**Product:** a folding quadcopter that carries a gimbal camera for close inspection of power lines, masts and bridges.

**Why**
- Crews now climb or hire lifts. They want one aircraft per van, made ready by one person.
- The buyer equips a large grid operator and renegotiates prices every year.

**Volume and cost**
- 20,000 a year.
- Factory cost under €2,500 without camera, with room to fall at each price round.

**Flight**
- 895 mm between diagonal rotors, the size that the operator's flight approval covers.
- At most 8 kg ready to fly with the 0.8 kg camera. Mount rated for 0.93 kg.
- 30 minutes' hover with camera, landing with 15% charge.
- Peak thrust at least twice the weight.
- One failed battery must not bring it down.
- Obstacle sensing on all six sides. Position and heading must hold beside steel, where a compass fails.

**Handling**
- Packed, without camera, it fits a case space of 600 × 450 × 300 mm. Parts taken off may travel in the lid.
- Unpacking and battery changes by hand, without tools.
- Survives a 3 g landing.
- On flat ground, the camera clears by 10 mm in every pose.

**Environment**
- Light rain, full sun.

**Must fit**
- The operator's chargers: 45.6 V nominal.
- The existing camera: 12 V, 10 W, 25 contacts at 1 mm pitch. Its round plug is 39.6 mm across, with three 2 mm lugs reaching 43.6 mm, and locks by a 60° turn. The camera sweeps a 101 mm radius about a point 105 mm below the mounting face.

**Maker**
- A mid-sized electromechanical firm with plastics, press, machining, electronics and assembly departments. Regional suppliers cover castings, composites, forgings, rubber, springs, cables, optics, tooling and surface treatment.

---

## What the aircraft must carry

With the 0.8 kg camera I work at 7.1 kg, or 17.4 N a rotor. Three cases size the structure:

- **Full thrust:** about 41 N at one rotor.
- **Yaw turn:** one diagonal pair pulls 20 N more per rotor than the other. At 364 mm from the centreline, the front arms twist the hull by 20 × 0.364 = 7.3 N m.
- **3 g landing** with the full 0.93 kg payload: 7.23 × 9.81 × 3 / 2 = 106 N a leg.

## The main choices

| Question | Option | Result |
|---|---|---|
| Propeller | 457 mm | 17% more ideal power; hover falls to about 30 min, no margin |
| | **533 mm** | about 60 mm between the closest tips |
| | 610 mm | discs overlap: rotors on one side are less than 600 mm apart |
| Motors | above the arms | satellite antennas must move to the top cover, 266 mm long |
| | **below the arms** | antennas stand on the pods, about 650 mm apart at the rear |
| Folding | arms downward | pods hang over 300 mm below the arm axis; too tall for the case |
| | **arms sideways, in two layers** | fits |
| Hull | routed carbon plates | machine time on every piece, and separate covers still needed |
| | **two moulded halves** | tooling spread over 20,000 a year |
| Energy | one pack | one fault ends the flight |
| | **two packs in parallel** | either can feed the hover |

The cost aim decides the hull. Carbon stays where a bought tube does the work: arms, struts and skids.

## Rotor drive

The ideal hover power is 17.4 × √(17.4 / (2 × 1.225 × 0.223)) = 98 W a rotor. At about half overall efficiency, four take 775 W, or 17 A at 45.6 V.

Hover needs an estimated 0.5 N m at 2,930 rpm. The motor is rated 0.7 N m at 9.5 A. At 4,500 rpm, thrust and torque rise by (4,500 / 2,930)² = 2.36, to 41 N and 1.18 N m. The motor's peak is 1.2 N m, so little is left there.

The propeller bolts straight to the bell. Two 696 bearings sit in one base casting. Each rotor is canted 3° about its arm for yaw authority. The motor drive lies in the pod; a gap pad and a 2 mm aluminium plate lead its heat into the motor base.

## Arms that pass each other

Front arms fold back 110° and rear arms forward 114°. Folded level, their tubes would cross. The rear hinge pins therefore lean 22°, which lifts those arms over the front ones.

The front tube, 25 mm outside and 23 mm inside, sees 41 × 0.264 = 10.8 N m at its root rivets. Over a net section of 359 mm³ that is 30 MPa.

At the joint face the moment is 12 N m. The hinge tongue is only 8 mm high and would need a 1.5 kN couple to carry it. A threaded sleeve across the joint takes the load instead. It is a union nut: its lip draws the two faces together, and an O-ring resists shaking loose, still to be proved by a vibration test.

## A hull open underneath

The halves part at the arm axes, so each forms half of every arm seat. The belly stays open for fitting boards, which leaves a channel that is weak in twist. A 2 mm stamped cross brace closes it, with eight screws.

## Legs and the camera's height

The arm axis stands 285 mm above ground and the camera face 65 mm lower. That leaves 285 − 65 − 105 − 101 = 14 mm under the camera.

The skids stand 136 mm outside the hull's pads. On landing, the lower leg bolts see 106 × 136 / 22 ≈ 660 N a side. Two 6 mm aluminium rods join left and right bolts, so the plastic wall is spared this pull. The strut sees 45 × 0.227 = 10.2 N m at its collar, or 31 MPa.

One turn of a lever frees each strut.

## Camera mount

Four silicone balls carry a cast frame with the bayonet. A headed pin through each ball catches the camera if the rubber fails. One wide lug allows one way in, and a sprung pin locks it. Pan, roll and tilt motors belong to the camera.

## Packs, sensing and cooling

Two 12-cell packs hold 11.87 Ah together. They lie behind the centre and offset the camera ahead of it: 2.7 kg × 52 mm against 0.8 kg × 143 mm. Unequal grooves, 6 mm above and 12 mm below, admit a pack one way up. A quarter-turn bar locks both.

Each of the six sides has a stereo pair, with its lenses 60 to 100 mm apart, and a range sensor. The two rear satellite antennas give heading. A 50 mm fan draws air through the top cover over the processor's heat sink.

## Materials and processes

| Pieces | Material | Process, and what it asks |
|---|---|---|
| Hull halves, spine, pods, sleeves, collars, levers, tees, battery lock, safety pins, blades | PA6-GF30 | injection moulding; draft, slides for side holes |
| Upper shell, belly cover, socket cap | PC-ABS | injection moulding; 1.8 mm walls |
| Top cover | ASA, for sun | injection moulding, straight pull |
| Battery cases and caps | PC-ABS V0 | injection moulding, then welding |
| Antenna housings, lenses | PC | injection moulding |
| Hinges, motor bases and bells, leg sockets, camera brackets and frame, sensor carriers | aluminium A380 | die casting; stock only on working faces |
| Controller tray | zinc | die casting; its mass steadies the inertial sensors |
| Brace, heat plates, hub plates | aluminium 5052-H32 | stamping; flat outlines |
| Propeller hubs | aluminium 7075-T6 | milling |
| Leg ties; heat sink | aluminium 6061-T6; 6063-T6 | sawn and tapped bar; extrusion |
| Motor shafts | stainless 420 | turned, hardened, ground |
| Flaps, dampers; power button, boot, bushes, skid caps | silicone; EPDM | pressed in moulds |
| Gaskets | foam | die cutting |
| Circuit boards | FR4 | placing and reflow soldering |

**Bought:** tubes, cells, stators, magnet rings, bearings, antennas, camera modules, fan, connectors, plungers and screws.

## Wiring

Each arm's loom runs inside its tube and crosses the hinge as a braided bundle. It holds an 18 AWG power pair, signal wires and the antenna coax. Each arm has a 15 A fuse. Empty ways in some plugs keep them out of neighbouring sockets.

## Assembly and service

1. Build each arm on the bench, with loom, motor and drive.
2. Join the hull halves; fit arms, spine, power and radio boards, ties and leg sockets.
3. Fit the upper shell, contacts, controller, sensors and processor.
4. Close pods and top; fit the brace and the belly cover.
5. Add legs, camera mount, camera, propellers, packs and battery lock.

Top and belly covers unscrew for service; the camera mount comes off before the belly cover. The hull seam is glued and stays shut.

## Check against the brief

| Target | Verdict |
|---|---|
| 895 mm diagonal | met, 895 mm |
| 8 kg with camera | met, 7.1 kg |
| 0.93 kg on mount | to be tested; the rotors need about 0.51 of 0.7 N m at 7.23 kg, but the rubber dampers are unproven |
| 30 min hover | to be tested; 11.87 × 0.85 × 60 / 17 = 36 min |
| Twice the weight | to be tested; 2.3 to 2.4 estimated |
| One battery failed | to be tested; hover draws 17 A through a 40 A pack fuse, but full thrust draws 57 A, so the flight controller must cap thrust on one pack |
| Six-sided sensing | fitted, a stereo pair and a range sensor a side; whether they see thin power lines is to be tested |
| Position and heading beside steel | to be tested |
| Case space | met, about 520 × 400 × 260 in 600 × 450 × 300 mm, legs off |
| No tools, one person | to be tested; sleeves, levers, camera latch and battery bar work by hand, but their forces aren't measured |
| 3 g landing | to be tested; loads as above |
| Camera clearance | to be tested; 14 mm, less the sag of the dampers, which must not exceed 4 mm |
| Light rain | to be tested; covers and pods have foam, vents have mesh; the battery plugs have no seal and may need one |
| Full sun | to be tested; ASA top cover; the PC-ABS shell needs a UV-stable grade |
| 45.6 V and camera plug | met in voltage and size: 12 × 3.8 V, 40 and 44 mm bores for 39.6 and 43.6 mm; the chargers' connector must be asked of the buyer |
| €2,500 | not costed; moulded hull and bought tubes serve it; a priced parts list must show the sum and its room to fall |
| 20,000 a year | suited by moulding, casting and stamping; mould cavities and assembly hours are to be worked out |

Weak spots still open:

- Folded arms have no detent; the case must hold them, and isn't designed yet.
- No balancing step is planned for bells and propellers, and one may prove necessary; the permitted imbalance must be set first.
- The braced hull's stiffness and the sleeve joint's play under load need early tests.

One bars release: nothing senses an open battery lock, so a pack could slide out in flight and fall on someone. That need is missed. Before release, a switch must be added that keeps the motors from starting until the bar is fully closed, yet never stops them in flight. Three things have to be worked out:

- a seat at the spine's rear end, where the bar presses the switch only in the last degrees of its turn;
- a way for its wires, some 170 mm forward between the packs to the contact board;
- an input at the flight controller, since all three ways of the plug between these two boards are taken.

The model does not have this switch yet.

design.py (build123d, millimetres) builds the pieces and their assembly, and ends with product, the parts list, where each made piece names the folder of its shop programs. Its other words: bodies: what moves as one, the first standing still; joins: how the copies of a body hold; joints: a tree, each at 0 in the pose drawn; stops: copies that meet at the end of a range; followers: pushed along until they touch; order: each copy with the way it comes from, and how far; show: about six seconds of the product at work; limbs: a latch, tab or flap that bends as part of its piece; yearly: how many are made in a year; spec: the ratings, loads, sizes and flows of such a product; drives: what moves each axis; tools: tool points with their payload; balances: it walks, flies, swims or balances; harnesses: wires and cables with their ends, holds and runs, cut to length. Part 1 of 4:

FILE: design.py
import math

from build123d import *


ADD, CUT, KEEP = Mode.ADD, Mode.SUBTRACT, Mode.INTERSECT
UP = (Align.CENTER, Align.CENTER, Align.MIN)
SIDES = (1, -1)
DRAFT = math.tan(math.radians(1))
FINE_DRAFT = math.tan(math.radians(0.6))  # ribs, posts and bores
CAST_DRAFT = math.tan(math.radians(2))
WALL = 1.8  # covers
PCB = 1.6
GLUE_GAP = 0.1
SMALL_POST, SMALL_PILOT, SMALL_CLEAR = 4.4, 1.75, 2.5  # for ST2.2 screws
LARGE_POST, LARGE_PILOT, LARGE_CLEAR = 6, 2.3, 3.2  # for ST2.9 screws
M2_CLEAR, M3_CLEAR, INSERT_D, INSERT_L = 2.3, 3.4, 4, 4
GASKET_W, GASKET_T, GASKET_GAP = 3, 1.5, 1  # foam, squeezed by a third when a cover meets its posts
RIVET_D, RIVET_HOLE, RIVET_HEAD, RIVET_BULB = 3.2, 3.3, 6.7, 4.6

# Layout. The body's pieces have their origin between the rotors, at the height of the arms.
ARM_Z = 285
# hinge, reach: along the arm; rise: lean of the hinge pin; skew: of the stowed blades to their arm
FRONT_ARM = dict(x=86, heading=60, hinge=126, reach=420, fold=110, rise=-3, skew=10)  # passes under the stowed rear blades
REAR_ARM = dict(x=-84, heading=124, hinge=114, reach=374, fold=114, rise=22, skew=26)  # folds up over the front arm
ROTOR_CANT = 3  # about the arm, for yaw authority
ARMS = [  # spin: 1 is anticlockwise from above; phase: the way the first blade points
    dict(FRONT_ARM, name="front left", front=True, side=1, spin=-1, phase=15),
    dict(FRONT_ARM, name="front right", front=True, side=-1, spin=1, phase=80),
    dict(REAR_ARM, name="rear left", front=False, side=1, spin=1, phase=62),
    dict(REAR_ARM, name="rear right", front=False, side=-1, spin=-1, phase=45),
]

# Main frame and belly. Outlines are (x, y, corner radius) of the left half, from the nose back.
NOSE_X, HULL_Y, WAIST_Y = 126, 60, 54
HULL = [(NOSE_X, 30, 8), (84, HULL_Y, 14), (30, HULL_Y, 12), (20, WAIST_Y, 6), (-98, WAIST_Y, 14), (-133, 30, 12)]
DECK_Z, RIM_Z, BELLY_Z, FRAME_WALL = 20, -20, -35, 2.2
CEILING_Z = DECK_Z - FRAME_WALL
BELLY_FLAT = [(106, 27, 8), (78, 53, 14), (30, 53, 12), (20, 48, 6), (-94, 48, 14), (-123, 27, 12)]
STUB_HOUSING = [(19, 0, 40), (17, 17.5, 13), (-17, 17.5, 13), (-19, 0, 40), (-17, -17.5, 13), (17, -17.5, 13)]
STUB_START = 30  # along the arm, inside the hull
STUB_PLAY, STUB_PAD_R, STUB_PAD_D = 0.04, 19.2, 7
STUB_SCREWS = [(1, -42), (1, -55), (-1, -42), (-1, -51)]  # side of the stub and station; staggered, so that it fits one way only
HOUSING_RIBS, HOUSING_RIB_PITCH, HOUSING_RIB = 4, 5.5, (4, 0.8)  # round the rear stub housings
LEG_PAD_Y, LEG_PAD = 56, (46, 32)
LEG_BOLTS = [(u, v) for u in (-18.5, 18.5) for v in (-11, 11)]
UPPER_BOLTS, LOWER_BOLTS = LEG_BOLTS[1::2], LEG_BOLTS[::2]
ROD_D, ROD_L, ROD_THREAD = 6, 103.3, 8
FRAME_TIES, FRAME_TIE = (106, -107), (10, 2.4)  # under the stubs, against the pull of the arms
BRACE_Z, BRACE_T, BRACE_PLAY, BRACE_PAD = -16, 2, 0.3, 10  # a cross brace between the ties closes the open hull against the twist of a yaw turn
BRACE_X, BRACE_HALF = sum(FRAME_TIES) / 2, (FRAME_TIES[0] - FRAME_TIES[1] - FRAME_TIE[0]) / 2 - BRACE_PLAY
BRACE_END, BRACE_WAIST, BRACE_EDGE = (25.5, 44.5), (15, 5.5), 5
BRACE_HOLES = [(u * (BRACE_HALF - BRACE_EDGE), v * y) for u in SIDES for v in SIDES for y in (29.5, 37)]
BRACE_SCREWS = [(BRACE_X + x, y) for x, y in BRACE_HOLES]
NOSE_BOLTS = [(y, z) for y in (-14, 14) for z in (-3.5, 3.5)]
NOSE_PAD_X, NOSE_PAD = 128, (38, 16)
WIRE_WAY_X, WIRE_WAY = 57, (26, 66)  # through deck and tower floor
KERB_T, KERB_H = 1.4, 3  # round the wire way, against water on the deck
BELLY_SCREWS = [(x, s * y) for x, y in ((64, 48), (-62, 44), (-116, 9)) for s in SIDES]
BELLY_SEAT_Z = -30
FRAME_TABS = [(118, 0, 0), (76, 52, 90), (76, -52, -90), (-88, 46, 90), (-88, -46, -90), (-125, 0, 180)]  # screw, and the way to its wall
FRAME_SCREWS = [tab[:2] for tab in FRAME_TABS]
TIE_MOUNTS = [(x, s * y) for x, y in ((78, 19), (-66, 21)) for s in SIDES]  # for the arm looms
TIE_MOUNT, LOOM_D = (12.5, 3.3), 5.3
BELLY_LAMP_X, BELLY_EYE_X, BELLY_EYE_Y = -45, -70, 34
BELLY_VENT, VENT_PITCH, VENT_HOLE = (-14, 25), 3, 1.8
BELLY_HATCH, HATCH, VENT_FIELD, SURROUND, SURROUND_DEPTH = (-12, -6), (22, 16), (12, 35), 5, 0.5
BOOT_AT, BOOT_HOLE, BOOT_BORE, BOOT_L = (94, 22), 8, 2.8, 14

# Upper shell: the tower in the nose, and the tray over the packs
TRAY_Z, SEAM_Z, TOP_Z, BULKHEAD_X, HEAD_X, TAIL_X = 113, 131, 144, 34, 152, -114
FLANK_LEAN = math.tan(math.radians(2))
TOWER = [(DECK_Z, 125.5, 30, 84), (56, 126.5, 31, 86), (86, 150, 36, 110), (TRAY_Z + 1, 151, 37, 112)]  # z, nose x, nose y, shoulder x
TRAY = [(HEAD_X, 38, 10), (113, 64.5, 16), (20, 69, 200), (TAIL_X, 62, 16)]
CROWN = [(126, 36, 12), (104, 57, 20), (20, 62, 200), (-104, 57, 12)]
TOWER_SEAM_X = 78
TOWER_SCREWS = [(x, s * y) for x, y in ((50, 44), (86, 38)) for s in SIDES]
COVER_SCREWS = [(x, s * y) for x, y in ((104, 51), (-12, 56), (-72, 53)) for s in SIDES]
COVER_SEAT_Z, CHIN_POST_Z = 139, 56
TOP_ROW_X, TOP_EYE_Y, LAMP_Y, BEACON_X, BUTTON_X = -88, 50, 26, -5, -50
EXHAUST_AT, EXHAUST = (-43, 41), (48, 6)
FLAP_AT, FLAP_DEPTH, PORT = (19, 45), 1, (14, 8)
FLAP = [(25, -8, 2), (19, 8, 4), (-19, 8, 4), (-25, -8, 2)]
INTAKE_X, INTAKE_SLANT, INTAKE_PITCH, INTAKE_SLOTS, INTAKE_W = 84, 22, 10, (24, 42, 47, 42, 24), 3.5
BROW_SLOT_AT, BROW_SLOT = (121, 16), (28, 2.5)
MESH_T, DUCT_BORE = 0.3, 52
FLAP_GRIP = 0.5  # a flap's plug over its port
FLAP_STUD, FLAP_STUD_D = [(-17, -1)], 3  # ties the open flap to the cover
LENS_D, BEACON_D, BUTTON_D, BUTTON_STEM = 18, 13, 9, 4.5
BUTTON_RIM, BUTTON_SKIRT, BUTTON_PRESS = 17, 1.6, 7  # the turn at its skirt that closes the 2.5 high switch

# Sensors
EYE_D, EYE_H, EYE_BASE = 10, 9, 60  # barrel, height over its board, stereo base
RANGE_D, RANGE_PITCH, WINDOW_PLAY = 8, 11, 0.2
STRIP = (74, 13)
END_EYE_Z, SIDE_EYE_X, SIDE_EYE_Z, BEZEL_D = 122, 64, 70, 12
SENSOR_FOOT, CARRIER_T, CARRIER_BEVEL, CARRIER_SCREWS = 3, 2.5, (5, 1.5), [(s * 17.5, 0) for s in SIDES]
EYE_PROUD = EYE_H - SENSOR_FOOT - CARRIER_T - WALL
PILOT_Z, PILOT_D, PILOT_L, PILOT_BARREL, PILOT_S = 100, 14, 20, 8, 19

# Boards: centre, size and screw holes about the centre
POWER_AT, POWER_SIZE = (-6, 0, 12), (60, 100)
STACK_HOLES = [(0, s * 38) for s in SIDES]
STACK_GAP = 12
RADIO_SIZE = (44, 86)
CONTROL_AT, CONTROL_SIZE = (94, 0, 34), (40, 44)
CONTROL_HOLES = [(u * 16, v * 18) for u in SIDES for v in SIDES]
TRAY_EARS, TRAY_EAR_T, TRAY_WALL = [(u * 12, v * 28) for u in SIDES for v in SIDES], 2, 2.5  # the controller's tray floats between foam washers
CUSHION_D, CUSHION_GAP, CUSHION_WASHER = 10, 4.2, (2.7, 8, 0.8)
TRAY_EAR_Z = DECK_Z + WALL + CUSHION_GAP
CUSHION_TOP = TRAY_EAR_Z + TRAY_EAR_T + CUSHION_GAP
CORE_AT, CORE_SIZE = (-8, 0, 120), (100, 122)
CORE_HOLES = [(x, s * y) for x, y in ((-45, 47), (38, 30)) for s in SIDES]
CHIP_AT, CHIP = (12, 0), (30, 30, 3)
SINK, SINK_BASE, SINK_FINS, SINK_FIN = (40, 44, 8), 2, 9, 1.3
CONTACT_X, CONTACT_SIZE = 39, (112, 30)
MAIN_PADS, MAIN_PAD_HOLE, BLADE_PIN_HOLE = [(-3.6, 8), (3.6, 8)], 3, 2.2
TOP_BOARD_HOLES = [(0, 39), (0, -39), (58, 0)]
BELLY_BOARD_X, BELLY_BOARD_SIZE = -58, (42, 80)
BELLY_BOARD_HOLES = [(-6, 20), (-6, -20)]
DRIVE_Z, DRIVE_HOLES = -9, [(-19, 0), (29, 0)]
SUPPLY_PADS, PHASE_PADS, DRIVE_PAD_HOLE = [(-4, 2.5), (-4, -2.5)], [(8, 6), (8, 0), (8, -6)], 1.6
HEAT_PLATE, GAP_PAD, GAP_PAD_X = (33, 31.5, 2), (18, 16, 4), 7.5  # lead the bridge's heat into the motor base
FAN_S, FAN_T, FAN_P, FAN_HOLE, FAN_BORE, FAN_HUB, FAN_Z = 50, 10, 40, 4.3, 47.2, 25, 124
FAN_SCREWS = [(INTAKE_X + u * FAN_P / 2, v * FAN_P / 2) for u in SIDES for v in SIDES]

# Currents without end, and the pins of the plugs
ARM_AMPS, PHASE_AMPS = 7, 9.5
MAIN_AMPS = 4 * ARM_AMPS
ARM_PINS = ["THR", "TLM", "LAMP", "GND"]
FEED_PINS = ["+12V", "GND", "+5V", "GND", "GND"]  # the fifth way has no wire, and keeps these plugs out of the signal sockets
CONTROL_PINS = ["+5V", "GND", "THR1", "THR2", "THR3", "THR4", "TLM", "LAMP"]
LINK_PINS = ["LINK_P", "LINK_N", "GND"]
GIMBAL_PINS = ["+12V", "GND", "CAM_P", "CAM_N"]
SERIAL_PINS = ["TX", "RX", "KEY", "GND", "GND", "GND"]  # two ways have no wire, and keep this plug out of the pilot camera's socket
GAUGE_PINS = ["SDA", "SCL", "KEY"]
VISION_PINS = ["+3V3", "GND", "L_P", "L_N", "R_P", "R_N", "SDA", "SCL"]
LAMP_PINS = ["+5V", *VISION_PINS[1:], "KEY"]
FAN_PINS = ["+12V", "FAN_LOW"]
PILOT_PINS = ["+5V", "GND", "P", "N"]
PACK_PINS = ["GND", *GAUGE_PINS, "VBAT"]
SECOND_RAILS = {"+12V": "+12V_B", "+5V": "+5V_B"}  # on the power board, for radio and camera
CONTROL_RAIL = {"+5V": "+5V_C"}  # the flight controller has a converter of its own
RAILS = ("GND", "+3V3", "+5V", "+12V", "KEY", "FAN_LOW")  # one net on all the processor board's sockets
LOOM_LENGTHS = [dict(power=47, command=55, radio=92, arm=405, pads=30, drive=29, antenna=84), dict(power=24, command=31, radio=66, arm=378, pads=30, drive=29, antenna=80)]  # front, rear

# Batteries, spine and lock. A pack has its origin in the middle of its rear face.
PACK_REAR, PACK_L, PACK_W, PACK_H, PACK_Y = -134, 165, 70, 92, 42.5
PACK_Z = (DECK_Z + TRAY_Z) / 2
PACK_CAP, PACK_BEVEL, GROOVE_DEPTH = 12, 7, 3
PACK_GROOVES = {1: 6, -1: 12}  # top and bottom differ, so that a pack goes in one way up only
RAIL_FROM, RAIL_TO, RAIL_PLAY, RAIL_WALL, RAIL_RAMP = -100, 28, 0.2, 1.5, 6
CELLS, CELL_CORNER, PAD_GAP = (143, 60, 76), 5, 3
CELLS_X = WALL + PAD_GAP
CELL_BAND_W, CELL_BANDS = 40, [(20, 4), (100, 3)]  # start and thickness of the foam that beds the cells in the case
PACK_BOARD_X, PACK_BOARD_SIZE = CELLS_X + CELLS[0] + PAD_GAP, (54, 66)
TAB_AT, TAB = (18, 24), (10, 6)
SENSE_Z, SENSE_TAB = -30, (26, 2.4)  # the flex with the cells' taps and thermistor
PACK_POSTS, PACK_PAD = [(23, 6), (-23, 6)], (50, 30)  # hold the pack board against the plug's pull and push
BLADE_PLUG, PLUG_SCREW_Z, PLUG_BLADES = (10, 30), 20, (-10, -4, 0, 4, 10)
PLUG_BLADE, BLADE_LEAD = (6, 1, 7), 0.6
SPINE_W, SPINE_WALL, SPINE_FRONT, SPINE_REAR = 14, 2, 32, PACK_REAR - 0.2
SPINE_SCREWS = (-92, -50, 14)
LOCK_BAR, LOCK_T, LOCK_SEAT, LOCK_SHANK = (58, 14), 9, 5.9, 6
LOCK_KEY, LOCK_KEY_H, LOCK_KEY_ARC, LOCK_TURN = (6, 11.4), 1.8, 45, 90  # two stop keys on the spine
DETENT_R, DETENT_D, DETENT_BALL, DETENT_STROKE, DIMPLE = 23, 4, 2.5, 0.8, (2.25, 0.65)  # ball plungers that drop into the packs' caps
DETENTS = [(s * DETENT_R, 0) for s in SIDES]
SPINE_RAMP = (1, 2.5)  # lifts the balls onto the spine

# Fold joint: x along the arm from the joint face, the pin along z on the side it folds to
TUBE_D, TUBE_BORE = 25, 23
JOINT_D, JOINT_BORE = 32, 24
THREAD_D, THREAD_CORE, THREAD_PITCH, THREAD_GROOVE, THREAD_PLAY = 35, 32.2, 4, 2.2, 0.3  # square thread
THREAD_FROM, THREAD_TO, STUB_COLLAR, STUB_END, SPIGOT_D = -27, -12, -36, -64, 30
NUT_END, RELIEF = -14, 6  # in the sleeve
PIN_Y, PIN_D, PIN_L, KNUCKLE_R, TONGUE, NOTCH, WEB = 10.5, 4, 20, 4.2, 8, 10, 3
PIN_PRESS, TONGUE_PLAY = 0.03, 0.2
STUB_RIB_W, STUB_RIB_R = 6.5, 8.2  # inside the stub, for its screws
ROOT_RIVET_X, ROOT_RIVET_R, POD_RIVET_X, POD_RIVET_R = 30, 14, -45, 16.4  # station and seat of the rivets that clock and secure a bonded tube
DRAG_RING, DRAG_X, DRAG_GROOVE = (29.5, 1.5), 16.5, (29.6, 2)  # an O-ring, squeezed 17%, keeps the sleeve from shaking loose
ROOT_SHOULDER, ROOT_END, ROOT_NECK = 20, 40, 29
SLEEVE_FROM, SLEEVE_TO, SLEEVE_D, SLEEVE_RIBS, SLEEVE_PLAY, SLEEVE_TRAVEL = -26, 24, 41, 24, 0.1, 48

# Motor pod: origin where the arm's axis meets the rotor's
POD = [(38, 13, 6), (16, 24, 20), (-15, 24, 10), (-27, 18, 4)]
POD_H, POD_FLOOR, POD_SOCKET, POD_SOCKET_D, TUBE_STOP = 17, 2.5, -56, 30, -28
POD_WINDOW, POD_HOLE = (13, 16), 23
POD_POSTS, POD_EARS, POD_EAR_D = [(-12, s * 18.5) for s in SIDES], [(27, s * 20.5) for s in SIDES], 5.2
POD_SCREWS = POD_POSTS + POD_EARS
PHASE_WAY_X, PHASE_WAY = 21, (5, 12)  # opens downward and drains the pod
BUSH_D, BUSH_FLANGE, BUSH_SEAT, BUSH_LIFT = 22.5, 25, -24.7, 5.5  # grips the loom where it leaves the tube
LID_T, MAST_X, MAST_Z, RADOME_D, RADOME_Z, FIN_X, FIN_Z = 2, 17, 48, 40, 87, 22, 102
CAP_WALL, DIPOLE_L = 1.5, 62

# Motor, in the pod's coordinates
MOTOR_D, MOTOR_BOLT_R, BASE_D, MOTOR_BOSS = 67, 16, 64, 6.4
BOSS_H = POD_FLOOR - 0.2  # the bosses end short of the heat plate, so that the screws clamp the pod's floor
MOTOR_BOLTS = [(MOTOR_BOLT_R * math.cos(a), MOTOR_BOLT_R * math.sin(a)) for a in map(math.radians, (45, 135, 225, 315))]
SHAFT_D, BEARING_D, BEARING_W, BEARING_Z = 6, 15, 5, (-22, -39)  # 696 bearings
BEARING_SEAT, JOURNAL = BEARING_D - 0.01, SHAFT_D - 0.005  # M7; h5, so that the shaft slips through the fitted bearings
PRELOAD_H = 0.5  # of the wave washer under the clip, as fitted
CLIP_Z = BEARING_Z[0] + BEARING_W + PRELOAD_H
STATOR_D, STATOR_H, STATOR_BORE, STATOR_Z, SLOTS, POLES = 60, 9, 19, -36, 24, 28
YOKE_BORE, YOKE_Z, YOKE_H, BELL_Z = 64.6, -40, 15, -45
SHAFT_TOP, SHAFT_END, SHAFT_PRESS, CLIP_GROOVE, CLIP_T = -14.5, -47.5, 0.03, 5, 0.7

# Propeller, 21 x 10 inch
PROP_D, PIVOT_R, PILLAR_D, HUB_T, HUB_W, HUB_D, HUB_BOLT_R = 533, 20, 8, 3, 18, 30, 11
ROOT_T, ROOT_D, WASHER_T, PLATE_T, PLATE_W, PLATE_R = 4.5, 22, 0.5, 1.5, 15, 7
SPRING_H = 0.6  # of the wave washer that sets a blade's friction, as fitted
PILLAR_H = ROOT_T + 2 * WASHER_T + SPRING_H
BLADE_Z = BELL_Z - HUB_T - WASHER_T - ROOT_T / 2
BLADE_EDGE = 0.8
BLADE_SWING = 114  # each way, until the blade meets a hub screw
BLADE = [  # from the pivot: station, leading edge, trailing edge, thickness, angle, drop, share of the thickness under the chord
    (5, 8, -8, 4.2, 0, 0, 0.5), (18, 10, -10, 4.3, 2, 0, 0.5), (35, 14, -19, 4.4, 12, 1, 0.35), (57, 19, -29, 4.4, 21, 2, 0.15),
    (85, 20, -31, 4, 20, 2, 0.1), (125, 17, -26, 3.4, 15.5, 1.5, 0.1), (165, 13, -21, 2.8, 12.5, 1, 0.1), (205, 8, -16, 2.1, 10, 0.5, 0.1),
    (232, 3, -14, 1.6, 9, 0, 0.1), (PROP_D / 2 - PIVOT_R, -4, -12, 1.2, 8.5, 0, 0.1),
]

# Legs: origin in the middle of the skid, z along the strut
LEG_X, SKID_Y, LEG_LEAN = -5, 192, 25
SKID_D, SKID_L, FOOT_D, FOOT_BORE, FOOT_L, FOOT_END = 16, 328, 22, 15.6, 26, 3
STRUT_D, STRUT_FROM, STRUT_TO = 22, 13, 281
TEE_HALF, TEE_TOP = 24, 44
COLLAR_FROM, SOCKET_MOUTH, SOCKET_SHOULDER, SOCKET_NOSE, SOCKET_D = 227, 244, 261, 27, 32
CLAMP_AT, CLAMP_HALF, CLAMP_SLIT, LEVER_SEAT = (18, 234), 9.5, 2, 4.5
LUG_CORES, LUG_CORE_D, LUG_CORE_TOP = [(12.8, s * 5.2) for s in SIDES], 2.4, 238.5  # core the lugs out from below
BAND_TOP, BAND_D, COLLAR_LEAD, COLLAR_WINDOW = 241, 29, 1.5, (10, 4)  # the band grips the strut; the ring over it is closed
PEG_Z, PEG_SEAT = 252, 19.5  # a screw in the ring reaches into the socket's nose
LEVER_D, LEVER_L, LEVER_H, PADDLE_T = 11.6, 20, 11.5, 3.5
STRUT_KEY, KEY_PLAY = (5, 3.6, 6), 0.1  # root, tip and height of the keys in socket and tee that hold the skid fore and aft
FLANGE_T = 5

# Camera mount: origin on the socket's axis, at the height of the arms
MOUNT_X, RING_D, RING_BORE, RING_TOP, RING_FOOT, CAP_D, CAP_TOP = 143, 50, 44, -46, -65, 45, -30
DAMPER_R, DAMPER_Z, DAMPER_TILT, DAMPER_WAYS = 84, -58, 15, (52, -52, 128, -128)
BALL_D, BALL_H, EYELET_D, EYELET_T, EYELET_HOLE = 20, 16, 19, 4, 9
CAP_EARS = [(26 * math.cos(a), 26 * math.sin(a)) for a in map(math.radians, (0, 155, -155))]
LUG_BORE, LUG_T, BAYONET_TURN = 40, 2, 60
PLUG_LUGS, SOCKET_LUGS, LUG_STOP = [(2, 58), (132, 168), (252, 288)], [(-10, 60), (120, 190), (230, 310)], (120.5, 131.5)  # degrees; the wide lug passes one gap only
SOCKET_BOARD_Z, SOCKET_BOARD_D, SOCKET_BOARD_HOLES = -52, 41, [(0, 15), (0, -15)]
STRIP_X, CONTACTS = 9, (5, 28, 4)
BAYONET_PLAY = 0.3  # along its axis
INDEX_DOT = (4, 0.5, 1.7)  # drill, and the depths of its shoulder and its point
LATCH_Z, LATCH_D, LATCH_L, LATCH_PIN, LATCH_REACH, LATCH_TRAVEL = -58.5, 6, 7.3, 3, 4.5, 3
REAR_BOLTS = [(76, s * 36) for s in SIDES]
BRACKET_PAD = 4
DAMPER_BORE, DAMPER_HEAD = 6, 2
SAFETY_D, SAFETY_HEAD, SAFETY_TRAVEL, SAFETY_TAIL = 4, (15, 1.5), 3, 6  # a pin through each damper catches the camera if the rubber lets go
PAN_Z, CAMERA_Z, CAMERA_DIP = -92, -170, 60


# Sketches and features that many pieces share

def level(z):
    return Plane.XY.offset(z)


def across(x):
    return Plane.YZ.offset(x)


def both_sides(half):
    """A whole outline from its left half."""
    return [*half, *[(x, -y, r) for x, y, r in reversed(half)]]


def oblong(length, width, radius=0, x=0, y=0):
    return [(x + u * length / 2, y + v * width / 2, radius) for u, v in ((1, 1), (-1, 1), (-1, -1), (1, -1))]


def neighbours(corners):
    """Each corner with its radius, and the directions of the sides that come and go."""
    points = [Vector(*c[:2]) for c in corners]
    for k, p in enumerate(points):
        yield p, (*corners[k], 0)[2], (p - points[k - 1]).normalized(), (points[(k + 1) % len(points)] - p).normalized()


def inset(corners, by):
    """An anticlockwise outline moved inward."""
    moved = []
    for p, r, a, b in neighbours(corners):
        q = p + Vector(-a.Y - b.Y, a.X + b.X) * (by / (1 + a.dot(b)))
        moved.append((q.X, q.Y, r and max(r - math.copysign(1, a.cross(b).Z) * by, 0.4)))
    return moved


def outline(corners, plane=Plane.XY):
    """The sketch of a polygon whose corners each have their own radius."""
    arcs = []
    for p, r, a, b in neighbours(corners):
        half = math.radians(a.get_angle(b)) / 2
        arcs.append([p - a * r * math.tan(half), p + (b - a).normalized() * r * (1 / math.cos(half) - 1), p + b * r * math.tan(half)] if r else [p])
    edges = []
    for arc, following in zip(arcs, arcs[1:] + arcs[:1]):
        if len(arc) == 3:
            edges.append(Edge.make_three_point_arc(*arc))
        edges.append(Edge.make_line(arc[-1], following[0]))
    return plane * Face(Wire(edges))


def lofted(sections, mode=ADD, plane=Plane.XY):
    """A straight loft through (height, outline) pairs."""
    return loft([outline(corners, plane.offset(h)) for h, corners in sections], ruled=True, mode=mode)


def drafted(corners, start, end, mode=ADD, plane=Plane.XY, slope=DRAFT):
    """An outline extruded from start to end, narrowing by the draft."""
    return lofted([(start, corners), (end, inset(corners, slope * abs(end - start)))], mode, plane)


def prism(corners, start, end, mode=ADD, plane=Plane.XY):
    return extrude(outline(corners, plane.offset(start)), end - start, dir=plane.z_dir, mode=mode)


def turned(profile, mode=ADD, plane=Plane.XY, arc=360):
    """A (diameter, height, corner radius) profile revolved about the plane's normal."""
    section = outline([(p[0] / 2, *p[1:]) for p in profile], Plane(plane.origin, plane.x_dir, -plane.y_dir))
    return revolve(section, Axis(plane.origin, plane.z_dir), arc, mode=mode)


def rounds(places, d, start, end, plane=Plane.XY, slope=0):
    """Round pins of diameter d at start, which widen by slope toward end."""
    length, way = abs(end - start), plane.z_dir * math.copysign(1, end - start)
    seats = [Plane(plane.from_local_coords((x, y, start)), plane.x_dir * 0.8 + plane.y_dir * 0.6, way) for x, y in places]
    return [Solid.make_cone(d / 2, d / 2 + slope * length, length, s) if slope else Solid.make_cylinder(d / 2, length, s) for s in seats]


def posts(places, d, tip, root, plane=Plane.XY, slope=FINE_DRAFT):
    add(rounds(places, d, tip, root, plane, slope))


def holes(places, d, start, end, plane=Plane.XY, slope=0):
    add(rounds(places, d, start, end, plane, slope), mode=CUT)


def screw_posts(places, tip, root, d=SMALL_POST, pilot=SMALL_PILOT, depth=6):
    """Bosses with pilot holes for thread-forming screws."""
    posts(places, d, tip, root)
    holes(places, pilot, tip, tip + math.copysign(depth, root - tip))


def about(centre, places):
    return [(centre[0] + x, centre[1] + y) for x, y in places]


def pair(x, y):
    return [(x, y), (x, -y)]


CENTRE = [(0, 0)]
ALONG_X = Plane.YZ


def flank(side, x=0, z=0):
    """A plane whose normal points out of the left (1) or right (-1) side, with its y up."""
    return Plane((x, 0, z), (-side, 0, 0), (0, side, 0))


def arm_plane(arm):
    """Square to an arm's axis, where that crosses the middle of the body."""
    a = math.radians(arm["side"] * arm["heading"])
    return Plane((arm["x"], 0, 0), (-math.sin(a), math.cos(a), 0), (math.cos(a), math.sin(a), 0))


def stub_bore(arm):
    """The seat of a hinge stub: its diameter inside the hull, and where its mouth lies."""
    mouth = arm["hinge"] + STUB_COLLAR
    return SPIGOT_D + STUB_PLAY - 2 * DRAFT * (mouth - STUB_START), mouth


def arm_place(arm, along, roll):
    return Pos(arm["x"], 0) * Rot(0, 0, arm["side"] * arm["heading"]) * Pos(along, 0) * Rot(roll, 0, 0)


def hinge_roll(arm):
    """Turns the pin to the side that the arm folds to: front arms fold back, rear arms forward."""
    return arm["rise"] if arm["front"] == (arm["side"] > 0) else 180 - arm["rise"]


def radial(side, x, r):
    """Looks out of the top (1) or the bottom (-1) of a piece that lies along x."""
    return Rot(90 - 90 * side, 0, 0) * Pos(x, 0, r)


def stub_seats(arms, half=0):
    """The faces under the stubs' screws: those of the main frame (1), of the lower frame (-1), or all."""
    seats = [Plane(arm_place(arm, arm["hinge"], hinge_roll(arm)) * radial(side, x, STUB_PAD_R)) for arm in arms for side, x in STUB_SCREWS]
    return [seat for seat in seats if seat.origin.Z * half >= 0]


def make_gasket(corners):
    with BuildPart() as gasket:
        prism(corners, 0, GASKET_T)
        prism(inset(corners, GASKET_W), 0, GASKET_T, CUT)
    return gasket.part


GASKETS = {"top": inset(both_sides(TRAY), 0.1), "belly": inset(both_sides(HULL), 0.4), "pod": inset(both_sides(POD), 0.3)}


def flank_y(z):
    return HULL_Y - 0.4 + FLANK_LEAN * (z - DECK_Z)


EYES, RANGE_EYES = ([(s * pitch / 2, 0) for s in SIDES] for pitch in (EYE_BASE, RANGE_PITCH))
STRIP_WINDOWS = [(EYES, EYE_D + WINDOW_PLAY), (RANGE_EYES, RANGE_D + WINDOW_PLAY), (CARRIER_SCREWS, M2_CLEAR)]
END_LEAN = DRAFT * (SEAM_Z + WALL - END_EYE_Z)
STRIP_FACES = [  # on the shell's outside, looking out: front, rear, left, right
    Plane((HEAD_X - END_LEAN, 0, END_EYE_Z), (0, 1, 0), (1, 0, -DRAFT)),
    Plane((TAIL_X + END_LEAN, 0, END_EYE_Z), (0, -1, 0), (-1, 0, -DRAFT)),
    *[Plane((SIDE_EYE_X, s * flank_y(SIDE_EYE_Z - WALL / 2), SIDE_EYE_Z), (0, s * FLANK_LEAN, 1), (0, s, -FLANK_LEAN)) for s in SIDES],
]
WINDOW_FACES = [Plane(face.origin, *(tuple(map(round, v)) for v in (face.x_dir, face.z_dir))) for face in STRIP_FACES]  # square to the slides


def pack_rails(face_z, way):
    """Two hollow rails that rise and widen toward the nose as the packs' drafted grooves do."""
    def section(x, y, wall=0, lift=0):
        taper = FINE_DRAFT * (x - PACK_REAR - PACK_CAP)
        crest = PACK_Z - way * (PACK_H / 2 - GROOVE_DEPTH - taper + RAIL_PLAY - lift)
        half = PACK_GROOVES[-way] / 2 + taper - RAIL_PLAY - wall
        foot, lean = (face_z, -0.1) if wall else (face_z - way, 0.1)
        return x, [(y + half, foot), (y + half - lean, crest), (y - half + lean, crest), (y - half, foot)]

    for y in (PACK_Y, -PACK_Y):
        lofted([section(RAIL_FROM - RAIL_RAMP, y, lift=-1.2), section(RAIL_FROM, y), section(RAIL_TO, y), section(RAIL_TO + 0.5, y, lift=-5)], plane=ALONG_X)
        lofted([section(x, y, RAIL_WALL, 1) for x in (RAIL_FROM - RAIL_RAMP + RAIL_WALL, RAIL_TO - 3)], CUT, ALONG_X)


# Body

def hull_half(half, drilled, tabs=(), ties=()):
    """The hull's wall over (1) or under (-1) the arms' axes, with its halves of the stub seats and bolt pads."""
    hull = both_sides(HULL)
    lofted([(z, inset(hull, DRAFT * abs(z))) for z in (RIM_Z, 0, DECK_Z)])
    for arm in ARMS:
        mouth = stub_bore(arm)[1]
        housing = prism(STUB_HOUSING, STUB_START, mouth + 1, Mode.PRIVATE, arm_plane(arm))
        ends = [(STUB_START, -RIM_Z), (STUB_START, RIM_Z), (mouth + FINE_DRAFT * RIM_Z, RIM_Z), (mouth, 0), (mouth + FINE_DRAFT * RIM_Z, -RIM_Z)]
        add(housing & prism(ends, -HULL_Y, HULL_Y, Mode.PRIVATE, Plane(arm_plane(arm).origin, arm_plane(arm).z_dir, -arm_plane(arm).x_dir)))
        for k in range(0 if arm["front"] else HOUSING_RIBS):
            middle, (wide, high) = mouth - (k + 0.7) * HOUSING_RIB_PITCH, HOUSING_RIB
            lofted([(middle + u * wide, inset(STUB_HOUSING, by)) for u, by in ((-0.5, 0.2), (-0.3, -high), (0.3, -high), (0.5, 0.2))], plane=arm_plane(arm))
    for seat in stub_seats(ARMS, half):
        turned([(0, 0), (STUB_PAD_D, 0), (STUB_PAD_D + 4, -3), (0, -3)], plane=seat)
        turned([(0, 0), (STUB_PAD_D + 0.5, 0), (STUB_PAD_D + 4.5, 3), (0, 3)], CUT, seat)
        if drilled:
            holes(CENTRE, M3_CLEAR, 0, -STUB_PAD_R / 2, seat)
    for s in SIDES:
        drafted(oblong(LEG_PAD[0] + 1, LEG_PAD[1] + 1, 4), WAIST_Y - 1, LEG_PAD_Y, plane=flank(s, LEG_X), slope=0.1)
    drafted(oblong(*NOSE_PAD, 4), NOSE_X - 1, NOSE_PAD_X, plane=ALONG_X, slope=0.1)
    drafted(oblong(15, 6, 1), NOSE_PAD_X + 1, NOSE_PAD_X - 0.4, CUT, ALONG_X, 0.1)  # clears the bracket's gate scar
    drafted(inset(hull, FRAME_WALL), RIM_Z - 1, CEILING_Z, CUT, slope=FINE_DRAFT)
    for x, y, turn in tabs:
        drafted(both_sides([(6.5, 5, 0), (-4.5, 5, 4)]), 0, -FRAME_WALL, plane=Plane(Pos(x, y) * Rot(0, 0, turn)))
    for x in ties:
        add(drafted(oblong(FRAME_TIE[0], 2 * HULL_Y, 0, x), RIM_Z, RIM_Z + FRAME_TIE[1], Mode.PRIVATE) & prism(inset(hull, 1), RIM_Z, 0, Mode.PRIVATE))
    for arm in ARMS:
        d, mouth = stub_bore(arm)
        holes(CENTRE, d, STUB_START, mouth + 1, arm_plane(arm), DRAFT)
    for s in SIDES:
        for places, d in ((UPPER_BOLTS, INSERT_D), (LOWER_BOLTS, M3_CLEAR)):
            holes(places, d, WAIST_Y - 4, LEG_PAD_Y, flank(s, LEG_X))
    holes(NOSE_BOLTS, INSERT_D, NOSE_X - 4, NOSE_PAD_X, ALONG_X)
    split(bisect_by=Plane.XY, keep=Keep.TOP if half > 0 else Keep.BOTTOM)


def make_main_frame(drilled=True):
    with BuildPart() as frame:
        hull_half(1, drilled)
        for x in (-78, -42, 32):  # deck ribs
            drafted(oblong(1.6, 2 * WAIST_Y - 2 + (x > 0) * 2 * (HULL_Y - WAIST_Y), x=x), CEILING_Z + 0.5, CEILING_Z - 5)
        pack_rails(DECK_Z, 1)
        screw_posts(BELLY_SCREWS, BELLY_SEAT_Z, CEILING_Z + 0.5)
        screw_posts(FRAME_SCREWS, 0, CEILING_Z + 0.5, LARGE_POST, LARGE_PILOT, 9)
        screw_posts(about(POWER_AT, STACK_HOLES), POWER_AT[2], CEILING_Z + 0.5, 2 * INSERT_D, INSERT_D, 5.5)
        posts(TOWER_SCREWS, LARGE_POST, DECK_Z - 10, CEILING_Z + 0.5)
        holes(TOWER_SCREWS, LARGE_PILOT, DECK_Z, DECK_Z - 8.5)
        holes([(x, 0) for x in SPINE_SCREWS], LARGE_CLEAR, DECK_Z, CEILING_Z)
        drafted(inset(oblong(*WIRE_WAY, 6, WIRE_WAY_X), -KERB_T), DECK_Z, DECK_Z + KERB_H)
        drafted(oblong(*WIRE_WAY, 6, WIRE_WAY_X), DECK_Z + KERB_H, CEILING_Z - 1, CUT, slope=FINE_DRAFT)
    return frame.part


BRACE_ARM = [(BRACE_HALF, y, 3) for y in BRACE_END]
BRACE_OUTLINE = [(s * x, s * y, r) for s in SIDES for x, y, r in ((BRACE_WAIST[0], 0, 3), *BRACE_ARM, (0, BRACE_WAIST[1], 20), *[(-x, y, r) for x, y, r in reversed(BRACE_ARM)])]
BRACE_ROOM = oblong(2 * (BRACE_HALF + BRACE_PLAY) + 0.2, 3 * HULL_Y, 0, BRACE_X)
BRACE_PADS = [oblong(BRACE_PAD, HULL_Y - BRACE_END[0] + 1, 1, BRACE_X + u * (BRACE_HALF + BRACE_PLAY + FRAME_WALL - BRACE_PAD / 2), v * (HULL_Y + BRACE_END[0] - 1) / 2) for u in SIDES for v in SIDES]


def make_lower_frame(drilled=True):
    with BuildPart() as frame:
        hull_half(-1, drilled, FRAME_TABS, FRAME_TIES)
        holes(FRAME_SCREWS, LARGE_CLEAR, 0, -FRAME_WALL)
        for pad in BRACE_PADS:  # seats of the brace, a step above the ties
            add((drafted(pad, RIM_Z + FRAME_TIE[1], BRACE_Z + FRAME_WALL, Mode.PRIVATE) - drafted(BRACE_ROOM, RIM_Z, BRACE_Z, Mode.PRIVATE)) & prism(inset(both_sides(HULL), 1), RIM_Z, 0, Mode.PRIVATE))
        screw_posts(BRACE_SCREWS, BRACE_Z + INSERT_L + 1, BRACE_Z, 2 * INSERT_D, INSERT_D, INSERT_L + 1)
    return frame.part


def make_frame_brace():
    with BuildPart() as brace:
        prism(BRACE_OUTLINE, 0, BRACE_T)
        holes(BRACE_HOLES, M3_CLEAR, 0, BRACE_T)
    return brace.part


def make_leg_tie():
    end = [(3, 0), (3, ROD_THREAD), (2.5, ROD_THREAD), (2.5, ROD_THREAD + 2), (0, ROD_THREAD + 2.75)]
    with BuildPart() as rod:
        turned([*reversed(end), (ROD_D, 0), (ROD_D, ROD_L), *[(d, ROD_L - z) for d, z in end]])
    return rod.part


def belly_body(wall=0, mode=ADD):
    """The belly's outside, or the room that lies a wall inside it."""
    rim = inset(both_sides(HULL), DRAFT * abs(RIM_Z) + wall)
    flat = inset(both_sides(BELLY_FLAT), wall / 2)
    return lofted([(RIM_Z - GASKET_GAP + wall, rim), (RIM_Z - 3 + wall / 2, inset(rim, 0.15)), (BELLY_Z + 2.5 + wall * 0.8, inset(flat, -3 + wall / 4)), (BELLY_Z + wall, flat)], mode)


def screw_wells(places, face_z, seat_z):
    """Sunk seats for the heads of a cover's screws."""
    way = math.copysign(1, seat_z - face_z)
    posts(places, 7.4, seat_z, face_z + way * 1.2)
    holes(places, 4.8, seat_z - way * 1.5, face_z - way, slope=DRAFT)
    holes(places, SMALL_CLEAR, seat_z, face_z)


def make_belly_cover():
    floor = BELLY_Z + WALL
    with BuildPart() as belly:
        belly_body()
        belly_body(WALL, CUT)
        screw_wells(BELLY_SCREWS, BELLY_Z, BELLY_SEAT_Z)
        screw_posts(about((BELLY_BOARD_X, 0), BELLY_BOARD_HOLES), BELLY_Z + EYE_H, floor - 0.5)
        posts(REAR_BOLTS, 2 * INSERT_D - 1, BELLY_Z + 7, floor - 0.5)
        holes(REAR_BOLTS, INSERT_D, BELLY_Z, BELLY_Z + 5.5)
        for places, d in ((pair(BELLY_LAMP_X, LAMP_Y), LENS_D), ([(BELLY_LAMP_X, 0)], BEACON_D), (pair(BELLY_EYE_X, BELLY_EYE_Y), EYE_D), (pair(BELLY_EYE_X, RANGE_PITCH / 2), RANGE_D)):
            holes(places, d + WINDOW_PLAY, BELLY_Z, floor)
            if d > RANGE_D:  # dished surrounds
                holes(places, d + 2, BELLY_Z + SURROUND_DEPTH, BELLY_Z - 0.1, slope=(SURROUND - 2) / 2 / SURROUND_DEPTH)
        oval = oblong(RANGE_D + SURROUND, RANGE_PITCH + RANGE_D + SURROUND, 6, BELLY_EYE_X)
        for field in (oval, oblong(*VENT_FIELD, 4, *BELLY_VENT), inset(oblong(*HATCH, 3, *BELLY_HATCH), -3)):
            drafted(field, BELLY_Z, BELLY_Z + SURROUND_DEPTH, CUT, slope=0.6)
        holes([BOOT_AT], BOOT_HOLE, BELLY_Z, floor)
        holes(about(BELLY_VENT, [(i * VENT_PITCH, (j + i % 2 / 2 + 0.25) * VENT_PITCH) for i in (-1, 0, 1) for j in range(-5, 5)]), VENT_HOLE, BELLY_Z, floor)
        drafted(oblong(*HATCH, 3, *BELLY_HATCH), BELLY_Z + SURROUND_DEPTH, BELLY_Z, slope=0.6)
        holes([(BELLY_HATCH[0] - HATCH[0] / 2, BELLY_HATCH[1])], 5, BELLY_Z + SURROUND_DEPTH, BELLY_Z - 0.1, slope=0.6)
    return belly.part


def tower_outline(z, nose_x, nose_y, shoulder_x):
    y = flank_y(z)
    return both_sides([(nose_x, nose_y, 9), (shoulder_x, y, 15), (BULKHEAD_X - FINE_DRAFT * (z - DECK_Z), y, 4)])


def shell_bodies(wall=0, mode=ADD):
    """Tower and tray from outside, or the rooms that lie a wall inside them."""
    lifts = (wall, wall / 3, wall / 3, wall)
    tower = lofted([(row[0] + lift, inset(tower_outline(*row), wall)) for row, lift in zip(TOWER, lifts)], mode)
    return [tower, drafted(inset(both_sides(TRAY), wall + DRAFT * GASKET_GAP), SEAM_Z - GASKET_GAP + wall, TRAY_Z + wall, mode)]


PLUG_PLACES = [(s * PACK_Y, PACK_Z) for s in SIDES]
PLUG_SCREWS = [(y, z + s * PLUG_SCREW_Z) for y, z in PLUG_PLACES for s in SIDES]


def make_upper_shell():
    floor, tray = DECK_Z + WALL, TRAY_Z + WALL
    with BuildPart() as chin:  # the front posts and the pilot camera's cradle stand on the slope of the chin
        screw_posts(COVER_SCREWS[:2], COVER_SEAT_Z, CHIN_POST_Z)
        for s in SIDES:
            for back, y, top in ((HEAD_X - PILOT_L, 5, PILOT_Z - PILOT_S / 2), (HEAD_X - PILOT_BARREL + 0.2, PILOT_S / 2 - 1, PILOT_Z + PILOT_D / 2)):
                drafted(oblong(PILOT_L, 1.2, 0, back + PILOT_L / 2, s * y), top, CHIN_POST_Z, slope=-FINE_DRAFT)
        lofted([(z, inset(tower_outline(*row), WALL / 2)) for z, row in ((TOWER[1][0], TOWER[1]), (TOWER[2][0], TOWER[2]), (TOP_Z, TOWER[3]))], KEEP)
    with BuildPart() as shell:
        shell_bodies()
        for face in STRIP_FACES[2:]:
            posts(EYES, BEZEL_D, EYE_PROUD, -0.3, face, 1.2)
        shell_bodies(WALL, CUT)
        for s in SIDES:  # the seam between nose and side panel
            lofted([(z, oblong(w, 2, 0, TOWER_SEAM_X, s * (HULL_Y + 0.1 + FLANK_LEAN * (z - DECK_Z)))) for z, w in ((DECK_Z - 1, 2.6), (TRAY_Z - 0.5, 0.9))], CUT)
        screw_posts(COVER_SCREWS[2:], COVER_SEAT_Z, tray - 0.5)
        screw_posts(about(CORE_AT, CORE_HOLES), CORE_AT[2], tray - 0.5, depth=5.5)
        screw_posts(about(CONTROL_AT, TRAY_EARS), CUSHION_TOP, floor - 0.5, depth=7)
        add(chin.part)
        holes(TOWER_SCREWS, LARGE_CLEAR, DECK_Z, floor)
        holes([(x, 0) for x in SPINE_SCREWS], LARGE_CLEAR, TRAY_Z, tray)
        prism(inset(oblong(*WIRE_WAY, 6, WIRE_WAY_X), -KERB_T - 0.2), DECK_Z - 1, floor + 1, CUT)
        for face in WINDOW_FACES:
            for places, d in STRIP_WINDOWS:
                holes(places, d, -4, 4, face)
        holes([(0, PILOT_Z)], PILOT_D + WINDOW_PLAY, HEAD_X - 5, HEAD_X, ALONG_X)
        for y, z in PLUG_PLACES:
            prism(oblong(BLADE_PLUG[0] + 0.4, BLADE_PLUG[1] + 0.4, 1, y, z), BULKHEAD_X - 2, BULKHEAD_X + 3, CUT, ALONG_X)
        holes(PLUG_SCREWS, SMALL_CLEAR, BULKHEAD_X - 2, BULKHEAD_X + 3, ALONG_X)
    return shell.part


def make_controller_tray():
    """The inertial sensors' mass and wind shield; origin under the middle of the controller, at the height of the arms."""
    plan, top, floor = oblong(*CONTROL_SIZE, 3), CONTROL_AT[2], TRAY_EAR_Z + TRAY_EAR_T
    with BuildPart() as tray:
        drafted(plan, TRAY_EAR_Z, top)
        for x, y in TRAY_EARS[::2]:
            drafted(oblong(CUSHION_D + 1, 2 * y + CUSHION_D + 1, CUSHION_D / 2, x), TRAY_EAR_Z, floor)
        drafted(inset(plan, TRAY_WALL), top, floor, CUT, slope=CAST_DRAFT)
        posts(CONTROL_HOLES, 5, top, floor, slope=CAST_DRAFT)
        holes(CONTROL_HOLES, SMALL_PILOT + 0.1, top - 5.5, top, slope=FINE_DRAFT)
        holes(TRAY_EARS, SMALL_POST + 2, TRAY_EAR_Z, floor, slope=CAST_DRAFT)
    return tray.part


def make_sensor_carrier(drilled=True):
    """Keeps a stereo pair's base; origin on the face that bears on the shell, z toward the board."""
    with BuildPart() as carrier:
        drafted(oblong(*STRIP, 3), CARRIER_T, 0, slope=CAST_DRAFT)
        for s in SIDES:  # clears the nose's round corners
            prism([(s * (STRIP[0] / 2 - CARRIER_BEVEL[0]), 0), (s * STRIP[0] / 2, 0), (s * STRIP[0] / 2, CARRIER_BEVEL[1])], -STRIP[1], STRIP[1], CUT, Plane.XZ)
        posts(CARRIER_SCREWS, 5, CARRIER_T + SENSOR_FOOT, CARRIER_T, slope=CAST_DRAFT)
        for places, d in ((EYES, EYE_D), (RANGE_EYES, RANGE_D)):
            holes(places, d + GLUE_GAP, CARRIER_T, 0, slope=CAST_DRAFT)
        if drilled:
            holes(CARRIER_SCREWS, 2, 0, CARRIER_T + SENSOR_FOOT)
    return carrier.part


def cover_body(wall=0, mode=ADD):
    """The top cover's outside, or the room that lies a wall inside it."""
    rim, crown = inset(both_sides(TRAY), wall), inset(both_sides(CROWN), wall / 4)
    shoulder = [tuple(a + (b - a) * 0.4 for a, b in zip(p, q)) for p, q in zip(rim, crown)]
    return lofted([(SEAM_Z - wall, rim), (SEAM_Z + 4 - wall / 2, inset(rim, 0.2)), (TOP_Z - 3 - wall * 0.8, shoulder), (TOP_Z - wall, crown)], mode)


def flap_place(side):
    return Pos(FLAP_AT[0], side * FLAP_AT[1], TOP_Z - FLAP_DEPTH) * Rot(0, 0, 90 - 90 * side)

def make_top_cover():
    roof = TOP_Z - WALL
    with BuildPart() as cover:
        cover_body()
        cover_body(WALL, CUT)
        screw_wells(COVER_SCREWS, TOP_Z, COVER_SEAT_Z)
        screw_posts(about((TOP_ROW_X, 0), TOP_BOARD_HOLES), TOP_Z - EYE_H, roof + 0.5)
        duct = [(DUCT_BORE + 0.2, FAN_Z + FAN_T), (DUCT_BORE + 2.6, FAN_Z + FAN_T), (DUCT_BORE + 2.8, roof + 0.5), (DUCT_BORE, roof + 0.5)]
        turned(duct, plane=Plane((INTAKE_X, 0, 0)))  # makes the fan draw through the intake
        screw_posts(FAN_SCREWS, FAN_Z + FAN_T, roof + 0.5, LARGE_POST, LARGE_PILOT, 7.5)
        for s in SIDES:
            seat = Plane(flap_place(s))
            drafted(inset(FLAP, -1.5), 0, -WALL, plane=seat)
            drafted(inset(FLAP, -0.3), FLAP_DEPTH + 1, 0, CUT, seat)
            prism(oblong(*PORT, 2), 1, -WALL - 1, CUT, seat)
            holes(FLAP_STUD, FLAP_STUD_D, 1, -WALL - 1, seat)
        for places, d in ((pair(TOP_ROW_X, LAMP_Y), LENS_D), ([(BEACON_X, 0)], BEACON_D), ([(BUTTON_X, 0)], BUTTON_D), (pair(TOP_ROW_X, TOP_EYE_Y), EYE_D), (pair(TOP_ROW_X, RANGE_PITCH / 2), RANGE_D)):
            holes(places, d + WINDOW_PLAY, TOP_Z, roof - 1)
        with BuildSketch(level(TOP_Z)):
            with Locations(*pair(*EXHAUST_AT)):
                SlotOverall(*EXHAUST)
            with Locations(*pair(*BROW_SLOT_AT)):
                SlotOverall(*BROW_SLOT, rotation=90)
            for k, length in enumerate(INTAKE_SLOTS):
                with Locations(Pos(INTAKE_X, 0) * Rot(0, 0, INTAKE_SLANT) * Pos(0, (k - 2) * INTAKE_PITCH)):
                    SlotOverall(length, INTAKE_W)
        extrude(amount=-WALL - 0.2, mode=CUT)
    return cover.part


def make_port_flap():
    with BuildPart() as flap:
        drafted(FLAP, 0, FLAP_DEPTH + 0.3)
        prism(inset(oblong(*PORT, 2), -FLAP_GRIP / 2), 0, -2.5)
        drafted(oblong(2, 8, 0.6, -FLAP_STUD[0][0], FLAP_STUD[0][1]), FLAP_DEPTH, FLAP_DEPTH + 2.5)  # finger tab
        turned([(0, 0), (FLAP_STUD_D + 0.1, 0), (FLAP_STUD_D + 0.1, -WALL), (FLAP_STUD_D + 1.2, -WALL), (FLAP_STUD_D + 1.2, -WALL - 0.6), (FLAP_STUD_D - 1, -WALL - 3), (0, -WALL - 3)], plane=Plane(FLAP_STUD[0]))
    return flap.part


def make_lamp_lens():
    """Origin on the cover's inner face, z outward; the same for the beacon dome and the button."""
    with BuildPart() as lens:
        turned([(0, -2.6), (7, -2.6, 6), (13, -1.3), (LENS_D + 2.4, -1.3), (LENS_D + 2.5, 0), (LENS_D, 0), (LENS_D - 0.1, WALL - 0.3), (0, WALL - 0.3)])
    return lens.part


def make_beacon_dome():
    with BuildPart() as dome:
        turned([(BEACON_D - 2.6, -1), (BEACON_D + 3, -1), (BEACON_D + 2.9, 0), (BEACON_D, 0), (BEACON_D - 0.3, 8.5, 6), (0, 8.5), (0, 7.2), (BEACON_D - 2.9, 7.2, 4.7)])
    return dome.part


def make_power_button():
    with BuildPart() as button:
        turned([(0, -BUTTON_STEM), (3.6, -BUTTON_STEM), (4, -BUTTON_SKIRT), (BUTTON_RIM, -BUTTON_SKIRT), (BUTTON_RIM, 0), (BUTTON_RIM - 3, 0), (BUTTON_RIM - 3.2, -0.8),
                (BUTTON_D - 0.2, -0.8), (BUTTON_D - 0.4, WALL, 0.5), (0, WALL)])
    return button.part


def make_cable_boot():
    with BuildPart() as boot:
        turned([(BOOT_BORE, WALL + 1.5), (BOOT_HOLE + 1, WALL + 1.5), (BOOT_HOLE + 2.5, WALL), (BOOT_HOLE, WALL), (BOOT_HOLE, 0), (13, 0), (13, -1.5), (8.5, -2), (7, -BOOT_L), (BOOT_BORE, -BOOT_L)])
    return boot.part


def make_mesh(length, width, radius):
    with BuildPart() as mesh:
        prism(oblong(length, width, radius), 0, MESH_T)
    return mesh.part


LOCK_FACE = Plane((SPINE_REAR, 0, PACK_Z), (0, -1, 0), (-1, 0, 0))


def lock_sectors(inner, outer, low, high, start, arc, mode=ADD, plane=Plane.XY):
    """Two opposite sectors of a ring about the lock's axis."""
    for turn in (start, start + 180):
        turned([(inner, low), (outer, low), (outer, high), (inner, high)], mode, Plane(plane.location * Rot(0, 0, turn)), arc)


def make_spine():
    """The ribbed wall between the packs; origin as the body's."""
    side, half = flank(-1), SPINE_W / 2
    ribs = [SPINE_REAR + 1, SPINE_REAR + 14, *SPINE_SCREWS, SPINE_FRONT - 1]
    with BuildPart() as spine:
        prism(oblong(SPINE_FRONT - SPINE_REAR, TRAY_Z - DECK_Z, 0, (SPINE_FRONT + SPINE_REAR) / 2, PACK_Z), -half, half, plane=side)
        for a, b in zip(ribs, ribs[1:]):
            for low, high in ((DECK_Z + 1, PACK_Z), (PACK_Z, TRAY_Z - 1)):
                for s in SIDES:
                    drafted(oblong(b - a - SPINE_WALL, high - low - SPINE_WALL, 1.5, (a + b) / 2, (low + high) / 2), s * half, s * SPINE_WALL / 2, CUT, side)
        for z, way in ((DECK_Z, 1), (TRAY_Z, -1)):
            for x in SPINE_SCREWS:
                lofted([(z + way * h, [(x + r, 0), (x + r / 2, r), (x - r / 2, r), (x - r, 0), (x - r / 2, -r), (x + r / 2, -r)]) for h, r in ((1, 3.4), (9, 3.4), (11, 1.2))])
            holes([(x, 0) for x in SPINE_SCREWS], LARGE_PILOT, z, z + way * 8.5)
        lofted([(SPINE_REAR + h, [(r, PACK_Z + r / 2), (0, PACK_Z + r * 1.2), (-r, PACK_Z + r / 2), (-r, PACK_Z - r / 2), (0, PACK_Z - r * 1.2), (r, PACK_Z - r / 2)]) for h, r in ((1, 4.6), (11, 4.6), (12.5, 2))], plane=ALONG_X)
        for s in SIDES:
            prism([(SPINE_REAR, s * (half - SPINE_RAMP[1])), (SPINE_REAR + SPINE_RAMP[0], s * half), (SPINE_REAR, s * half)], DECK_Z, TRAY_Z, CUT)
        holes([(0, PACK_Z)], 5, SPINE_REAR, SPINE_REAR + 10, ALONG_X)
        lock_sectors(*LOCK_KEY, 0, LOCK_KEY_H, LOCK_TURN - LOCK_KEY_ARC / 2, LOCK_KEY_ARC, plane=LOCK_FACE)
    return spine.part


# Battery

def pack_section():
    y, z, b = PACK_W / 2, PACK_H / 2, PACK_BEVEL
    return [(s * u, s * v, r) for s, groove in PACK_GROOVES.items() for u, v, r in (
        (y, z - b, 4), (y - b, z, 4), (groove / 2, z, 0), (groove / 2, z - GROOVE_DEPTH, 0), (-groove / 2, z - GROOVE_DEPTH, 0), (-groove / 2, z, 0), (b - y, z, 4), (-y, z - b, 4))]


def make_battery_case():
    with BuildPart() as case:
        drafted(pack_section(), PACK_CAP, PACK_L, plane=ALONG_X, slope=FINE_DRAFT)
        drafted(inset(pack_section(), WALL), PACK_CAP, PACK_L - WALL, CUT, ALONG_X, FINE_DRAFT)
        prism(oblong(BLADE_PLUG[0] + 0.4, BLADE_PLUG[1] + 0.4, 1), PACK_L - 3, PACK_L + 1, CUT, ALONG_X)
        posts(PACK_POSTS, 3, PACK_BOARD_X + PCB, PACK_L - 1, ALONG_X)
    return case.part


def cap_body(wall=0, mode=ADD):
    """The battery cap's outside, or the room that lies a wall inside it."""
    section = pack_section()
    face = [(y * 0.92 if abs(y) > PACK_GROOVES[-1] else y, z * 0.94, r) for y, z, r in section]
    return lofted([(PACK_CAP, inset(section, wall)), (3 + wall / 2, inset(section, wall + 0.2)), (wall, inset(face, wall + 0.3))], mode, ALONG_X)


def make_battery_cap():
    with BuildPart() as cap:
        cap_body()
        cap_body(WALL, CUT)
        for s in SIDES:
            turned([(0, 0), (DIMPLE[0], 0), (0, DIMPLE[1])], CUT, Plane((0, s * (PACK_Y - DETENT_R), 0), (0, 1, 0), (1, 0, 0)))
        for s in SIDES:  # tongues that locate the case for the weld
            for turn, wall, along in ((0, PACK_W / 2, 25), (90, PACK_H / 2, 15), (180, PACK_W / 2, 25), (270, PACK_H / 2, 15)):
                plane = Plane(Rot(turn, 0, 0) * ALONG_X.location)
                drafted(oblong(2.6, 1.6, 0, wall - WALL - 0.8, s * along), 2.3, PACK_CAP, plane=plane, slope=FINE_DRAFT)
                drafted(oblong(1.8, 1.3, 0, wall - WALL - 1, s * along), PACK_CAP, PACK_CAP + 2, plane=plane, slope=CAST_DRAFT)
        for z in (-32, -27, -22):  # finger grip
            drafted(oblong(40, 2.4, 1, 0, z), -1, 0.5, CUT, ALONG_X, 0.2)
        holes([(-14, 28)], 9, 0.5, -1, ALONG_X, 0.2)  # charge gauge
        holes([(y, 28) for y in (-2, 4, 10, 16)], 2.5, 0.5, -1, ALONG_X, 0.2)
    return cap.part


def make_cell_stack():
    with BuildPart() as cells:
        prism(oblong(*CELLS[1:], CELL_CORNER), CELLS_X, CELLS_X + CELLS[0], plane=ALONG_X)
        with Locations(*[(CELLS_X + CELLS[0] / 2, (k - 5) * CELLS[1] / 12, s * CELLS[2] / 2) for k in range(11) for s in SIDES]):
            Box(CELLS[0], 0.6, 1.2, mode=CUT)
        for s in SIDES:
            prism(oblong(*TAB, 0, s * TAB_AT[0], TAB_AT[1]), CELLS_X + CELLS[0], PACK_BOARD_X, plane=ALONG_X)
        prism(oblong(*SENSE_TAB, 0, 0, SENSE_Z), CELLS_X + CELLS[0], PACK_BOARD_X, plane=ALONG_X)
    return cells.part


def make_pack_pad():
    with BuildPart() as pad:
        prism(oblong(*PACK_PAD, 2), 0, PAD_GAP, plane=ALONG_X)
    return pad.part


def make_cell_band(start, thick):
    stack = oblong(*CELLS[1:], CELL_CORNER)
    with BuildPart() as band:
        prism(inset(stack, -thick), start, start + CELL_BAND_W, plane=ALONG_X)
        prism(stack, start, start + CELL_BAND_W, CUT, ALONG_X)
    return band.part


SOCKET_H = PACK_L - PACK_BOARD_X - PCB
PLUG_H = CONTACT_X - PACK_REAR - PACK_L


def make_battery_socket():
    with BuildPart() as socket:
        prism(oblong(*BLADE_PLUG, 1), 0, SOCKET_H)
        for v in PLUG_BLADES:
            slot = oblong(PLUG_BLADE[0] + 0.2, PLUG_BLADE[1] + 0.1, 0, 0, v)
            lofted([(SOCKET_H - PLUG_BLADE[2] - 1, slot), (SOCKET_H - 2 * BLADE_LEAD, slot), (SOCKET_H, inset(slot, -BLADE_LEAD))], CUT)
    return socket.part
